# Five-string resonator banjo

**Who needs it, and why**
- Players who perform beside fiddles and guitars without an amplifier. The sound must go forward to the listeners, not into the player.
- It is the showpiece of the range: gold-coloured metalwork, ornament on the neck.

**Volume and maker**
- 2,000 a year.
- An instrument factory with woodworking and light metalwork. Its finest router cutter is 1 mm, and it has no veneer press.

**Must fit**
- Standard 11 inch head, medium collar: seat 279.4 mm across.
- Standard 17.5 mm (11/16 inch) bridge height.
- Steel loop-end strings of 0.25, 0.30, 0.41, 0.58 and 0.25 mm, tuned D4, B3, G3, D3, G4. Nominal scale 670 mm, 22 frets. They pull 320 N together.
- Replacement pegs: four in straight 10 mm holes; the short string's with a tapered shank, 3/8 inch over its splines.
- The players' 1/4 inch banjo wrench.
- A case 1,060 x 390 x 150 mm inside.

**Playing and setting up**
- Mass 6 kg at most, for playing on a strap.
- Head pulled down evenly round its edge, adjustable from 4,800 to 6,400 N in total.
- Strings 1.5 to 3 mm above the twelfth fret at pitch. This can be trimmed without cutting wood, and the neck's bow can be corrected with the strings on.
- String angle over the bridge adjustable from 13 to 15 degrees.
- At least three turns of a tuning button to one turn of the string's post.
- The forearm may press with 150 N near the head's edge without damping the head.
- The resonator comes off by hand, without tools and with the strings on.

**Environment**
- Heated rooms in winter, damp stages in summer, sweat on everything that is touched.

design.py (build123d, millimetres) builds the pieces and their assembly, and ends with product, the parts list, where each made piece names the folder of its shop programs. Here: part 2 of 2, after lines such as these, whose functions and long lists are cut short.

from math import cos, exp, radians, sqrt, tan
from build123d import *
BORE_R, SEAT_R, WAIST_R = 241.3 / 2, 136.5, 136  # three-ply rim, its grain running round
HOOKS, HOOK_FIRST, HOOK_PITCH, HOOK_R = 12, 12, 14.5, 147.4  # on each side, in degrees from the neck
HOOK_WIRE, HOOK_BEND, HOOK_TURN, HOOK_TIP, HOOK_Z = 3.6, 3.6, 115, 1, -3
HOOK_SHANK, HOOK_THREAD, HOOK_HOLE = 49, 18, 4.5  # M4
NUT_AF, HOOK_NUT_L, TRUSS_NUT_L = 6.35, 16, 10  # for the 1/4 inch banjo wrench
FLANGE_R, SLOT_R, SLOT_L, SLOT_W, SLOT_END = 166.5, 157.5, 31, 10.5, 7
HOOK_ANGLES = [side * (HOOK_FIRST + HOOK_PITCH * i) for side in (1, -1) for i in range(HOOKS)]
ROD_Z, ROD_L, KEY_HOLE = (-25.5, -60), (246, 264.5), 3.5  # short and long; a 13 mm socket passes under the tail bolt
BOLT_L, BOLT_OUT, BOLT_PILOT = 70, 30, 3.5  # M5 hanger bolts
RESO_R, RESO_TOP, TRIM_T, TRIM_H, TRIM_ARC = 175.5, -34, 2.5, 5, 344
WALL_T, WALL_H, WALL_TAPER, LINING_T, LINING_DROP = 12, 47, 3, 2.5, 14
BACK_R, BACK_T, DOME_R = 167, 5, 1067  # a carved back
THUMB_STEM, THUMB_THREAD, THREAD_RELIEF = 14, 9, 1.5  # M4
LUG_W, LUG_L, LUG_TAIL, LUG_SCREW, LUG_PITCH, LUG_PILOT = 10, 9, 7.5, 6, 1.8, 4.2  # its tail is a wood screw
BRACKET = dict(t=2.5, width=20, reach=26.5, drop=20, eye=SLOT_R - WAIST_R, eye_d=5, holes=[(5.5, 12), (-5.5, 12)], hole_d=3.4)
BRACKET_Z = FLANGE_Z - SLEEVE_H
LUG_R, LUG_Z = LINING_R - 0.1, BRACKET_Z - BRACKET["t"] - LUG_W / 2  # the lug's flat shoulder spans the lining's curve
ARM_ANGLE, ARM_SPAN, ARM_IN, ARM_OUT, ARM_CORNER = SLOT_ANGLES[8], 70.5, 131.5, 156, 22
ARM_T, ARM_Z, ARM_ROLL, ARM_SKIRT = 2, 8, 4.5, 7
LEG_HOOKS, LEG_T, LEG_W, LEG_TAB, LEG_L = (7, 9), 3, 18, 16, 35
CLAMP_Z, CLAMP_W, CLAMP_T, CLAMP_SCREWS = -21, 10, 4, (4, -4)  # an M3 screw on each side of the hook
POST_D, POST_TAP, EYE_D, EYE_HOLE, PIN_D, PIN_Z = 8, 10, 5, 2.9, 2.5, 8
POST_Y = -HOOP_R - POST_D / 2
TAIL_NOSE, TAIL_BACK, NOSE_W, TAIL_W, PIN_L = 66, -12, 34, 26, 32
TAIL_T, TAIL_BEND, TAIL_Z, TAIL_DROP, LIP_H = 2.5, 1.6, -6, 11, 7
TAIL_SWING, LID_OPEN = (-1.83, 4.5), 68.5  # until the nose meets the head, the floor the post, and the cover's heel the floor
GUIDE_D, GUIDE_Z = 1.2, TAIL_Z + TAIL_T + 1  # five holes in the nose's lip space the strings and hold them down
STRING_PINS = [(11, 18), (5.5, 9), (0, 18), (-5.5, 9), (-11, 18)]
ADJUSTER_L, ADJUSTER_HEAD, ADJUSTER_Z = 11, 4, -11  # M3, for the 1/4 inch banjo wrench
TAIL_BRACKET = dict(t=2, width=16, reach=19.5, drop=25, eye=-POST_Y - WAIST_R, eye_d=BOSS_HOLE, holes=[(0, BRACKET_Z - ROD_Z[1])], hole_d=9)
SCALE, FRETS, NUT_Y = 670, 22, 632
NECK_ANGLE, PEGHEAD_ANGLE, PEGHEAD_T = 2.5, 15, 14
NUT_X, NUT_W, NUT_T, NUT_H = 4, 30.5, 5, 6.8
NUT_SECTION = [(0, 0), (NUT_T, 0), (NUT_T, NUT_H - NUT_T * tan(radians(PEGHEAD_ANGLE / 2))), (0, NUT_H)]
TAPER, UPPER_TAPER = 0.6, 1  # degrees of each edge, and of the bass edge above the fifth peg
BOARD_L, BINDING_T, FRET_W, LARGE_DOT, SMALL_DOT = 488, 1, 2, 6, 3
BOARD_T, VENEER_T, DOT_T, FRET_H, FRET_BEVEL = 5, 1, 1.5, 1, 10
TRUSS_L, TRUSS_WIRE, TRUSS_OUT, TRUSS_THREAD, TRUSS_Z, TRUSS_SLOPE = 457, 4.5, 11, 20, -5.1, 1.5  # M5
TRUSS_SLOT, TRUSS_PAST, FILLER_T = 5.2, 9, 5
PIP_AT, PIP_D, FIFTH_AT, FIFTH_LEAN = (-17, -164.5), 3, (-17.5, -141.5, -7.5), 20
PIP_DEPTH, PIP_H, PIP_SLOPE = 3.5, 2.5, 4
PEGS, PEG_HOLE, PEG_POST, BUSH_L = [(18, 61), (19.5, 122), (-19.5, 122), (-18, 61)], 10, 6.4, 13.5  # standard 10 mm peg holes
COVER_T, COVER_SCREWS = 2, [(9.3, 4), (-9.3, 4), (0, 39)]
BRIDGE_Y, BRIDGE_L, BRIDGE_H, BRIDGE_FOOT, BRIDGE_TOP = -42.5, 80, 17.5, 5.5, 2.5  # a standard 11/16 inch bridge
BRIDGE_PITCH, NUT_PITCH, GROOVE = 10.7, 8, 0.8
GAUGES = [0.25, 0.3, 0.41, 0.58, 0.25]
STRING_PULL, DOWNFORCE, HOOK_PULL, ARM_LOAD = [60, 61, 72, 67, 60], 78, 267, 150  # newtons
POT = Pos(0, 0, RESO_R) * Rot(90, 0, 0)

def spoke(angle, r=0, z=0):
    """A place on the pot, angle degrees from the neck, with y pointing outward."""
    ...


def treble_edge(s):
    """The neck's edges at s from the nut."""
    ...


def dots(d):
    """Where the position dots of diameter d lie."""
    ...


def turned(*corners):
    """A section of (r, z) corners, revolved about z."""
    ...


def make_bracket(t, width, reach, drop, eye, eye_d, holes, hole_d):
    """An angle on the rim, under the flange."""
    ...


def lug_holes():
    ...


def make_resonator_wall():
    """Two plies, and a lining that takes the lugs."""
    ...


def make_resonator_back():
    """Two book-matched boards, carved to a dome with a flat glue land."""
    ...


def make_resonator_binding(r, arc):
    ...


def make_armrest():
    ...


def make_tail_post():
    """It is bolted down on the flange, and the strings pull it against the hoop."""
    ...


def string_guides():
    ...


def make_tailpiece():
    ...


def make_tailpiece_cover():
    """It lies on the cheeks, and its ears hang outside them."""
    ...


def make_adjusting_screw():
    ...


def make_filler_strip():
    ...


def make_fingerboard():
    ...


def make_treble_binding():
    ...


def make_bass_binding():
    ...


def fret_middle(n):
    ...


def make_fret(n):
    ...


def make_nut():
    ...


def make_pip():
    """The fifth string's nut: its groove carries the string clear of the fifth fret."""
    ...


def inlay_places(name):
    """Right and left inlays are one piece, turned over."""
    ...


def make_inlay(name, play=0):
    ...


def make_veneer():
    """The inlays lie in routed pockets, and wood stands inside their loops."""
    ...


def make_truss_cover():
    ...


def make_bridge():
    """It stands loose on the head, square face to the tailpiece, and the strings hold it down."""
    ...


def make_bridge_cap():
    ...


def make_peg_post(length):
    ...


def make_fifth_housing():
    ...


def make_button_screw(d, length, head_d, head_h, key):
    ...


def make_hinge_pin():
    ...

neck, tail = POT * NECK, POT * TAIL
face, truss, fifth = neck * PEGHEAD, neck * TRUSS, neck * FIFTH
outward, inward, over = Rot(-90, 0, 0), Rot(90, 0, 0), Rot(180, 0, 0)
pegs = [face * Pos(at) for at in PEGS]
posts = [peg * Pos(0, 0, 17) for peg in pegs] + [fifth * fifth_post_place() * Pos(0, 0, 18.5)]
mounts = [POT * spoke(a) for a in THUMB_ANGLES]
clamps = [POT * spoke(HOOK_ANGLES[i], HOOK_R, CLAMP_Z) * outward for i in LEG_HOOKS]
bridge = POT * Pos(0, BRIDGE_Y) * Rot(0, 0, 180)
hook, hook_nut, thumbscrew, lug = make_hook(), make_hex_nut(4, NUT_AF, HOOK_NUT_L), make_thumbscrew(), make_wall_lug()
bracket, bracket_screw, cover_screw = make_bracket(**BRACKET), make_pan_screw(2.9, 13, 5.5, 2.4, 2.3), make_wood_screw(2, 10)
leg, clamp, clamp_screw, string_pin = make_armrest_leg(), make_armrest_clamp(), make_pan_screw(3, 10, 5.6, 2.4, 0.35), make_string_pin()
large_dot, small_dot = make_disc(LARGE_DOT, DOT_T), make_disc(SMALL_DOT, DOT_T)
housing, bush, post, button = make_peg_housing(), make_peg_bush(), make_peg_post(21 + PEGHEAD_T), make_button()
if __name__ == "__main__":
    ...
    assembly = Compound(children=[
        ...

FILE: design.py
        neck * Plane.YZ.offset(NUT_X - FILLER_T / 2).location * make_filler_strip(),  # Filler strip
        neck * make_fingerboard(),  # Fingerboard
        neck * Pos(0, 0, BOARD_T / 2) * make_bass_binding(),  # Bass binding
        neck * Pos(treble_edge(0), 0, BOARD_T / 2) * Rot(0, 0, TAPER) * make_treble_binding(),  # Treble binding
        neck * Pos(*fret_middle(1), BOARD_T) * make_fret(1),  # Fret 1
        neck * Pos(*fret_middle(2), BOARD_T) * make_fret(2),  # Fret 2
        neck * Pos(*fret_middle(3), BOARD_T) * make_fret(3),  # Fret 3
        neck * Pos(*fret_middle(4), BOARD_T) * make_fret(4),  # Fret 4
        neck * Pos(*fret_middle(5), BOARD_T) * make_fret(5),  # Fret 5
        neck * Pos(*fret_middle(6), BOARD_T) * make_fret(6),  # Fret 6
        neck * Pos(*fret_middle(7), BOARD_T) * make_fret(7),  # Fret 7
        neck * Pos(*fret_middle(8), BOARD_T) * make_fret(8),  # Fret 8
        neck * Pos(*fret_middle(9), BOARD_T) * make_fret(9),  # Fret 9
        neck * Pos(*fret_middle(10), BOARD_T) * make_fret(10),  # Fret 10
        neck * Pos(*fret_middle(11), BOARD_T) * make_fret(11),  # Fret 11
        neck * Pos(*fret_middle(12), BOARD_T) * make_fret(12),  # Fret 12
        neck * Pos(*fret_middle(13), BOARD_T) * make_fret(13),  # Fret 13
        neck * Pos(*fret_middle(14), BOARD_T) * make_fret(14),  # Fret 14
        neck * Pos(*fret_middle(15), BOARD_T) * make_fret(15),  # Fret 15
        neck * Pos(*fret_middle(16), BOARD_T) * make_fret(16),  # Fret 16
        neck * Pos(*fret_middle(17), BOARD_T) * make_fret(17),  # Fret 17
        neck * Pos(*fret_middle(18), BOARD_T) * make_fret(18),  # Fret 18
        neck * Pos(*fret_middle(19), BOARD_T) * make_fret(19),  # Fret 19
        neck * Pos(*fret_middle(20), BOARD_T) * make_fret(20),  # Fret 20
        neck * Pos(*fret_middle(21), BOARD_T) * make_fret(21),  # Fret 21
        neck * Pos(*fret_middle(22), BOARD_T) * make_fret(22),  # Fret 22
        *[neck * Pos(*at, BOARD_T - DOT_T) * large_dot for at in dots(LARGE_DOT)],  # Large dot
        *[neck * Pos(*at, BOARD_T - DOT_T) * small_dot for at in dots(SMALL_DOT)],  # Small dot
        neck * make_nut(),  # String nut
        neck * Pos(*PIP_AT, BOARD_T + PIP_H) * make_pip(),  # Pip
        face * make_veneer(),  # Peghead veneer
        *[face * place * make_inlay("leaf") for place in inlay_places("leaf")],  # Leaf inlay
        *[face * place * make_inlay("scroll") for place in inlay_places("scroll")],  # Scroll inlay
        *[face * place * make_inlay("diamond") for place in inlay_places("diamond")],  # Diamond inlay
        *[face * place * make_inlay("rosette") for place in inlay_places("rosette")],  # Rosette inlay
        face * Pos(0, 0, VENEER_T) * make_truss_cover(),  # Truss cover
        *[face * Pos(*at, VENEER_T + COVER_T) * cover_screw for at in COVER_SCREWS],  # Cover screw
        *[peg * Pos(0, 0, -PEGHEAD_T) * housing for peg in pegs],  # Peg housing
        *[place * post for place in posts[:4]],  # Peg post
        *[peg * Pos(0, 0, -PEGHEAD_T - 16) * over * button for peg in pegs],  # Peg button
        *[peg * Pos(0, 0, VENEER_T) * turned((4.1, 0), (7, 0), (7, 1.2, 1), (4.1, 1.2)) for peg in pegs],  # Peg washer
        *[peg * Pos(0, 0, VENEER_T + 1.2) * bush for peg in pegs],  # Peg bush
        fifth * make_fifth_housing(),  # Fifth housing
        posts[4] * make_peg_post(13.5),  # Fifth post
        fifth * Pos(0, 0, 13.5) * button,  # Fifth button
        bridge * make_bridge(),  # Bridge
        bridge * make_bridge_cap(),  # Bridge cap
        tail * make_tailpiece(),  # Tailpiece
        tail * make_tailpiece_cover(),  # Tailpiece cover
        tail * make_tail_post(),  # Tail post
        tail * Rot(0, 90, 0) * make_hinge_pin(),  # Hinge pin
        *[tail * Pos(*at, TAIL_Z + TAIL_T) * string_pin for at in STRING_PINS],  # String pin
        tail * Pos(0, -POST_D / 2 - ADJUSTER_L, ADJUSTER_Z) * inward * make_adjusting_screw(),  # Adjusting screw
        POT * spoke(180, WAIST_R, BRACKET_Z) * make_bracket(**TAIL_BRACKET),  # Tail bracket
        POT * Pos(0, POST_Y, BRACKET_Z - TAIL_BRACKET["t"]) * over * make_button_screw(4, 20, 7.6, 2.2, 2.5),  # Tail bolt
        POT * spoke(ARM_ANGLE, 0, ARM_Z) * make_armrest(),  # Armrest
        *[POT * spoke(HOOK_ANGLES[i], HOOK_R + HOOK_WIRE / 2, ARM_Z) * leg for i in LEG_HOOKS],  # Armrest leg
        *[at * Pos(0, 0, -HOOK_WIRE / 2 - CLAMP_T) * clamp for at in clamps],  # Armrest clamp
        *[at * Pos(x, 0, HOOK_WIRE / 2 + LEG_T) * clamp_screw for at in clamps for x in CLAMP_SCREWS],  # Armrest screw
        POT * Pos(0, 0, RESO_TOP) * make_resonator_wall(),  # Resonator wall
        POT * Pos(0, 0, RESO_TOP - WALL_H + BACK_T) * make_resonator_back(),  # Resonator back
        POT * Pos(0, 0, RESO_TOP - TRIM_H / 2) * make_resonator_binding(RESO_R, TRIM_ARC),  # Top binding
        POT * Pos(0, 0, RESO_TOP - WALL_H + TRIM_H / 2) * make_resonator_binding(RESO_R - WALL_TAPER, 360),  # Back binding
        *[at * Pos(0, LUG_R, LUG_Z) * inward * lug for at in mounts],  # Wall lug
        *[at * Pos(0, WAIST_R, BRACKET_Z) * bracket for at in mounts],  # Resonator bracket
        *[at * Pos(x, WAIST_R + BRACKET["t"], BRACKET_Z - z) * outward * bracket_screw for at in mounts for x, z in BRACKET["holes"]],  # Bracket screw
        *[at * Pos(0, SLOT_R, BRACKET_Z) * thumbscrew for at in mounts],  # Thumbscrew
    ])

    def at(place, x=0, y=0, z=0):
        return tuple((place * Pos(x, y, z)).position)

    def way(place, x=0, y=0, z=1):
        return tuple((Vector(at(place, x, y, z)) - place.position).normalized())

    def copies(name, count):
        return [f"{name}-{i + 1}" for i in range(count)]

    def made(material, finish, *names):
        return {name: {"folder": name.lower().replace(" ", "_"), "material": material, "finish": finish} for name in names}

    def thread(male, d, pitch, start, end):
        return {"male": male, "d": d, "pitch": pitch, "from": start, "to": end}

    def put(names, source, travel, **more):
        return {"put": [names] if isinstance(names, str) else names, "from": source, "travel": travel, **more}

    def group(name, first, *steps):
        return {"group": name, "steps": [{"put": [first]}, *steps]}

    frets = [f"Fret {n}" for n in range(1, FRETS + 1)]
    peg_unit, fifth_unit = "planetary banjo peg 4:1 with friction brake", "geared fifth-string peg 4:1 with friction brake"
    ivory, pearl, stain = "#f3eedf plastic", "#f4f2ee plastic", "#23170f paint"
    pieces = {
        **made("maple", "maple", "Rim", "Filler strip", "Bridge"),
        **made("mahogany", "mahogany", "Neck", "Peghead veneer"),
        **made("mahogany", stain, "Resonator wall"),
        "Resonator back": {"folder": "resonator_back", "material": "mahogany", "finish": "mahogany", "inside": stain},
        **made("rosewood", "rosewood", "Fingerboard"),
        **made("rosewood", stain, "Bridge cap"),
        **made("nickel silver", "nickel silver", *frets),
        **made("phosphor bronze", "gold", "Tone ring"),
        **made("zinc", "gold", "Flange"),

        **made("brass C260", "gold", "Tension hoop", "Tailpiece", "Tailpiece cover", "Armrest", "Armrest leg"),
        **made("brass C360", "gold", "Hook nut", "Thumbscrew", "String pin"),
        **made("free-cutting steel 11SMnPb30", "gold", "Tail post", "Adjusting screw"),
        **made("brass C360", "nickel", "Short rod", "Long rod", "Wall lug"),
        **made("brass C360", "brass", "Truss nut"),
        **made("bolt steel 23MnB4", "gold", "Hook"),
        **made("mild steel S235", "gold", "Armrest clamp"),
        **made("mild steel S235", "steel", "Truss rod", "Truss anchor"),
        **made("steel DC01", "nickel", "Resonator bracket", "Tail bracket"),
        **made("ABS", ivory, "Bass binding", "Treble binding", "String nut"),
        **made("ABS", "#cdb56e plastic", "Top binding", "Back binding"),
        **made("ABS", "black plastic", "Truss cover", "Pip"),
        **made("acrylic", "#f5e3b8 plastic", "Leaf inlay", "Scroll inlay", "Diamond inlay", "Rosette inlay"),
        "Head": {"bought": "11 inch frosted banjo head, medium collar", "material": "PET", "finish": "#f8f6f0 plastic", "grams": 75},  # its edge ring is aluminium
        "Large dot": {"bought": "pearloid inlay dot 6 x 1.5", "material": "acrylic", "finish": pearl},
        "Small dot": {"bought": "pearloid inlay dot 3 x 1.5", "material": "acrylic", "finish": pearl},
        "Peg housing": {"bought": peg_unit, "material": "zinc", "finish": "gold", "threads": [thread(False, 8, 0.75, (0, 0, 11), (0, 0, 2))]},
        "Peg post": {"bought": peg_unit, "material": "brass", "finish": "gold"},
        "Peg button": {"bought": peg_unit, "material": "ABS", "finish": pearl},
        "Peg bush": {"bought": "threaded peg bush M8x0.75", "material": "brass", "finish": "gold", "threads": [thread(True, 8, 0.75, (0, 0, 0), (0, 0, -BUSH_L))]},
        "Peg washer": {"bought": "peg washer 8.2 x 14", "material": "brass", "finish": "gold"},
        "Fifth housing": {"bought": fifth_unit, "material": "zinc", "finish": "gold"},
        "Fifth post": {"bought": fifth_unit, "material": "brass", "finish": "gold"},
        "Fifth button": {"bought": fifth_unit, "material": "ABS", "finish": pearl},
        "Hanger bolt": {"bought": "hanger bolt M5x70", "material": "steel", "finish": "zinc steel",
                        "threads": [thread(True, 5, 0.8, (0, 0, BOLT_OUT), (0, 0, 0)), thread(True, 5, -2.2, (0, 0, BOLT_OUT), (0, 0, BOLT_L))]},
        "Small washer": {"bought": "ISO7089 M5"}, "Rod washer": {"bought": "ISO7089 M8"}, "Rod nut": {"bought": "ISO4032 M8"},
        "Neck washer": {"bought": "large washer ISO 7093, 5.3 x 15 x 1.2", "material": "steel", "finish": "zinc steel"},
        "Cover screw": {"bought": "WOOD 2x10", "finish": "brass"}, "Bracket screw": {"bought": "TAPPING 2.9x13"},
        "Hinge pin": {"bought": "coiled spring pin ISO 8750 2.5x32", "material": "stainless steel 420"},  # drawn solid and as fitted; free, it is 2.65 across or more
        "Tail bolt": {"bought": "ISO7380 M4x20"}, "Armrest screw": {"bought": "ISO7045 M3x10"},
    }
    screws = {
        "Hook": [thread(True, 4, 0.7, (0, 0, -HOOK_SHANK), (0, 0, HOOK_THREAD - HOOK_SHANK))],
        "Hook nut": [thread(False, 4, 0.7, (0, 0, 0), (0, 0, HOOK_NUT_L))],
        "Truss rod": [thread(True, 5, 0.8, (0, 0, 0), (0, 0, -TRUSS_THREAD))],
        "Truss nut": [thread(False, 5, 0.8, (0, 0, 0), (0, 0, TRUSS_NUT_L))],
        "Thumbscrew": [thread(True, 4, 0.7, (0, 0, 0), (0, 0, -THUMB_THREAD))],
        "Wall lug": [thread(False, 4, 0.7, *[(0, y, LUG_R - SLOT_R) for y in (-LUG_W / 2, LUG_W / 2)]),
                     thread(True, LUG_SCREW, LUG_PITCH, (0, 0, 0), (0, 0, -LUG_TAIL))],
        "Resonator wall": [thread(False, LUG_SCREW, LUG_PITCH, at(mouth), at(mouth, z=-LUG_TAIL)) for mouth, *_ in lug_holes()],
        "Adjusting screw": [thread(True, 3, 0.5, (0, 0, 0), (0, 0, -ADJUSTER_L))],
        "Tailpiece": [thread(False, 3, 0.5, (0, TAIL_BACK, ADJUSTER_Z), (0, TAIL_BACK + TAIL_T, ADJUSTER_Z))],
    }
    for name, threads in screws.items():
        pieces[name]["threads"] = threads

    def string(i):  # without the loop at its end, and the fourth without its winding
        """From its pin across the window, through its hole in the lip, over the bridge and the nut or pip, to its post."""
        r, pin, guide = GAUGES[i] / 2, STRING_PINS[i], tail * string_guides()[i]
        sunk, side = GROOVE - 2 * r, 1 if i > 1 else -1
        on_nut = [((2 - i) * NUT_PITCH, y, z - sunk) for y, z in NUT_SECTION[:1:-1]]
        on_pip = [(PIP_AT[0], PIP_AT[1] + y, BOARD_T + PIP_H - sunk - y * tan(radians(PIP_SLOPE))) for y in (-PIP_D / 2, PIP_D / 2)]
        turns = [posts[i] * Rot(0, 0, side * 90 * k) * Pos(side * (2.4 + r), 0, 0.17 * k - 5.2) for k in range(9)]
        route = [("tailpiece", at(tail, *pin, TAIL_Z + TAIL_T + 1.4)), ("tailpiece", at(guide, y=r - GUIDE_D / 2)),
                 *[("frame", at(POT, (2 - i) * BRIDGE_PITCH, BRIDGE_Y + y, BRIDGE_H - sunk)) for y in (0, BRIDGE_TOP)],
                 *[("frame", at(neck, *rest)) for rest in (on_nut if i < 4 else on_pip)], ("frame", at(turns[0]))]
        legs = [(Vector(b) - Vector(a)).normalized() for (_, a), (_, b) in zip(route, route[1:])]
        through = [[body, tuple(Vector(p) + leg * step), tuple(leg)] for leg, *ends in zip(legs, route, route[1:]) for (body, p), step in zip(ends, (0.2, -0.2))]
        return {"d": GAUGES[i], "finish": "nickel", "through": through + [["frame", at(turn), way(turn, 0, 1, 0)] for turn in turns[1:]]}

    def hinge(name, place, axis=(0, 0, 1), on="frame", **more):
        return {"name": name, "type": "hinge", "on": on, "moves": name, "at": at(place), "axis": way(place, *axis), **more}

    def rod_steps(i, name, swing):
        """A rod, with its nut and washer on, is swung in tail first."""
        pivot = at(POT, 0, -BORE_R - (3, 7)[i], ROD_Z[i] - 8)
        return [group(name, f"{name}-1", put(f"Rod nut-{i + 1}", down, 35), put(f"Rod washer-{i + 1}", down, 35)),
                put(f"@{name}", way(POT * Rot(-swing, 0, 0), 0, 1, 0), 30, turn={"at": pivot, "axis": (1, 0, 0), "angle": -swing}),
                put(f"Neck washer-{i + 1}", back, 50)]

    front, back, up, down = (0, -1, 0), (0, 1, 0), (0, 0, 1), (0, 0, -1)
    tuners = [[f"Peg {part}-{i + 1}" for part in ("housing", "post", "button")] for i in range(4)] + [["Fifth housing-1", "Fifth post-1", "Fifth button-1"]]
    inlays = copies("Leaf inlay", 4) + copies("Scroll inlay", 2) + copies("Diamond inlay", 2) + ["Rosette inlay-1"]
    all_dots = copies("Large dot", len(dots(LARGE_DOT))) + copies("Small dot", len(dots(SMALL_DOT)))
    undone = {f"thumbscrew {i + 1}": 360 * 11 for i in range(4)}
    product = {
        "name": "Five-string resonator banjo",
        "yearly": 2000,
        "pieces": pieces,
        "bodies": {
            # Also set, but listed as still: the hook nuts draw the hoop down by up to 4.5, the truss nut bends the neck,
            # the rod nuts tilt it, and the bridge slides on the head, where only the strings hold it
            "frame": ["Rim-1"],
            **{f"{part} {i + 1}": [tuner[k]] for i, tuner in enumerate(tuners) for k, part in ((1, "post"), (2, "button"))},
            "tailpiece": ["Tailpiece-1", "Hinge pin-1", *copies("String pin", 5)],
            "cover": ["Tailpiece cover-1"],
            "adjuster": ["Adjusting screw-1"],
            "resonator": ["Resonator wall-1", "Resonator back-1", "Top binding-1", "Back binding-1", *copies("Wall lug", 4)],
            **{f"thumbscrew {i + 1}": [f"Thumbscrew-{i + 1}"] for i in range(4)},
        },
        "joins": [
            *[[name, "Neck-1", "glue"] for name in ("Filler strip-1", "Fingerboard-1", "Peghead veneer-1", "String nut-1")],
            *[[name, "Peghead veneer-1", "glue"] for name in inlays],
            *[[name, "Fingerboard-1", "glue"] for name in ("Bass binding-1", "Treble binding-1", "Pip-1", *all_dots)],
            *[[name, "Resonator wall-1", "glue"] for name in ("Resonator back-1", "Top binding-1", "Back binding-1")],
            *[[f"{name}-1", "Fingerboard-1", "press"] for name in frets],
            *[[name, "Tailpiece-1", "press"] for name in ("Hinge pin-1", *copies("String pin", 5))],
            ["Fifth housing-1", "Neck-1", "press"],
            ["Bridge cap-1", "Bridge-1", "glue"],
            ["Truss anchor-1", "Truss rod-1", "solder"],  # brazed
            *[[name, "Armrest-1", "solder"] for name in copies("Armrest leg", 2)],  # soft solder, which leaves the brass hard
        ],
        "joints": [
            *[hinge(f"button {i + 1}", place, holds_by=[tuners[i][0], tuners[i][2]]) for i, place in enumerate([*pegs, fifth])],
            *[hinge(f"post {i + 1}", place, holds_by=tuners[i][:2]) for i, place in enumerate(posts)],
            hinge("tailpiece", tail, (1, 0, 0), range=TAIL_SWING, holds_by="load"),  # the strings pull it against its adjusting screw
            hinge("cover", tail, (1, 0, 0), "tailpiece", range=[0, LID_OPEN], holds_by=["Hinge pin-1", "Tailpiece cover-1"]),
            hinge("adjuster", tail * Pos(0, TAIL_BACK, ADJUSTER_Z), (0, 1, 0), "tailpiece", type="screw", pitch=0.5, range=[-5760, 225], comes_out=True),
            # Once undone the thumbscrews are lifted out, and do not go with the resonator
            *[hinge(name, place * Pos(0, SLOT_R, BRACKET_Z), on="resonator", type="screw", pitch=0.7, range=[0, turn], comes_out=True) for (name, turn), place in zip(undone.items(), mounts)],
            hinge("resonator", POT, (0, 0, -1), type="slide", range=[0, 60], comes_out=True, after=undone),
        ],
        "couples": [{"follows": f"post {i + 1}", "drive": f"button {i + 1}", "ratio": 0.25, "between": tuner[1:]} for i, tuner in enumerate(tuners)],  # gears inside the bought pegs
        "followers": [{"joint": "tailpiece", "between": ["Adjusting screw-1", "Tail post-1"], "toward": 1}],
        "stops": [*[{"joint": "cover", "at": end, "between": ["Tailpiece cover-1", "Tailpiece-1"]} for end in (0, LID_OPEN)],
                  *[{"joint": "tailpiece", "at": end, "between": ["Tailpiece-1", other]} for end, other in zip(TAIL_SWING, ("Head-1", "Tail post-1"))]],
        "cables": [string(i) for i in range(5)],
        "order": [
            group("truss rod", "Truss rod-1", put("Truss anchor-1", way(truss, z=-1), 15), put("Small washer-1", way(truss), 15), put("Truss nut-1", way(truss), 15)),
            group("veneer", "Peghead veneer-1", put(inlays, way(face), 10)),  # set in tinted glue, and sanded flush
            group("neck", "Neck-1",
                  *[put(names, way(neck), 30) for names in ("@truss rod", "Filler strip-1", "Fingerboard-1", "Bass binding-1", "Treble binding-1", all_dots)],
                  put([f"{name}-1" for name in frets], way(neck), 30),  # each cut from the coil at its slot; then levelled, crowned and dressed together
                  put("@veneer", way(face), 20),  # the glued-up neck is now sanded, stained and lacquered as one
                  put(["String nut-1", "Pip-1"], way(neck), 10),
                  *[put(tuner, way(face, z=-1), 40) for tuner in tuners[:4]], put(tuners[4], way(fifth), 20),
                  *[put(names, way(face), 30) for names in (copies("Peg washer", 4), copies("Peg bush", 4))],
                  put(copies("Hanger bolt", 2), down, 35)),
            group("tailpiece", "Tailpiece-1", put(copies("String pin", 5), front, 15), put("Tail post-1", back, 30), put("Adjusting screw-1", down, 12),
                  put("Tailpiece cover-1", front, 10), put("Hinge pin-1", (1, 0, 0), 30)),
            group("armrest", "Armrest-1", put(copies("Armrest leg", 2), back, 10)),
            group("bridge", "Bridge-1", put("Bridge cap-1", front, 10)),
            group("resonator", "Resonator wall-1", put("Resonator back-1", back, 10), put("Back binding-1", back, 10), put("Top binding-1", front, 10),  # the glued-up resonator is now lacquered as one
                  *[put(f"Wall lug-{i + 1}", way(place, 0, -1, 0), 12) for i, place in enumerate(mounts)]),
            {"put": ["Rim-1"]},
            put("Flange-1", back, 40),
            *[put(names, front, 60) for names in ("Tone ring-1", "Head-1", "Tension hoop-1", copies("Hook", 2 * HOOKS))],
            put(copies("Hook nut", 2 * HOOKS), back, 30),
            put(copies("Resonator bracket", 4), back, 30),
            *[put(name, way(mounts[i // 2], 0, 1, 0), 30) for i, name in enumerate(copies("Bracket screw", 8))],
            *rod_steps(0, "Short rod", 14), *rod_steps(1, "Long rod", 5),
            put("@neck", up, 40),  # the rods are turned onto its bolts and draw it in
            *[put(name, down, 15) for name in ("Tail bracket-1", "Rod nut-3")],
            put("@tailpiece", front, 60), put("Tail bolt-1", back, 60),
            *[{"put": [f"Armrest clamp-{i + 1}"], "path": [tuple(Vector(way(place, 1, 0, 0)) * 14), tuple(Vector(way(place)) * 40)]} for i, place in enumerate(clamps)],
            put("@armrest", front, 45),
            *[put(name, way(clamps[i // 2]), 15) for i, name in enumerate(copies("Armrest screw", 4))],
            put("@bridge", front, 20),  # the strings go on with it, and the neck's bow is set
            *[put(names, way(face), 30) for names in ("Truss cover-1", copies("Cover screw", 3))],
            put("@resonator", back, 40),
            *[{"put": [f"Thumbscrew-{i + 1}"], "path": [(0, -22, 0), tuple(Vector(way(place, 0, 1, 0)) * 30)]} for i, place in enumerate(mounts)],
        ],
        "show": [
            {"move": {"cover": 65}, "seconds": 1},
            {"move": {f"button {i + 1}": 720 for i in range(5)}, "seconds": 3},
            {"move": {"cover": 0}, "seconds": 1},
            {"move": {"adjuster": 180}, "seconds": 1},
        ],
        "stands": False,
        "spec": {
            "size": [350, None, 960], "grams": 5300,
            "loads": [{"on": "Hook-1", "newtons": HOOK_PULL, "way": front},
                      {"on": "String pin-3", "newtons": STRING_PULL[2], "way": up},
                      {"on": "Bridge cap-1", "newtons": DOWNFORCE, "way": back},
                      {"on": "Tailpiece-1", "newtons": sum(STRING_PULL), "way": way(POT * Rot(14, 0, 0), 0, 1, 0), "at": at(tail, 0, TAIL_NOSE, GUIDE_Z + GUIDE_D / 2)},  # as at 15 degrees over the bridge, with the nose down
                      {"on": "Neck-1", "newtons": sum(STRING_PULL), "way": way(neck, 0, -1, 0), "at": at(neck, NUT_X, 0, NUT_H)},
                      {"on": "Armrest-1", "newtons": ARM_LOAD, "way": back}],
        },
    }
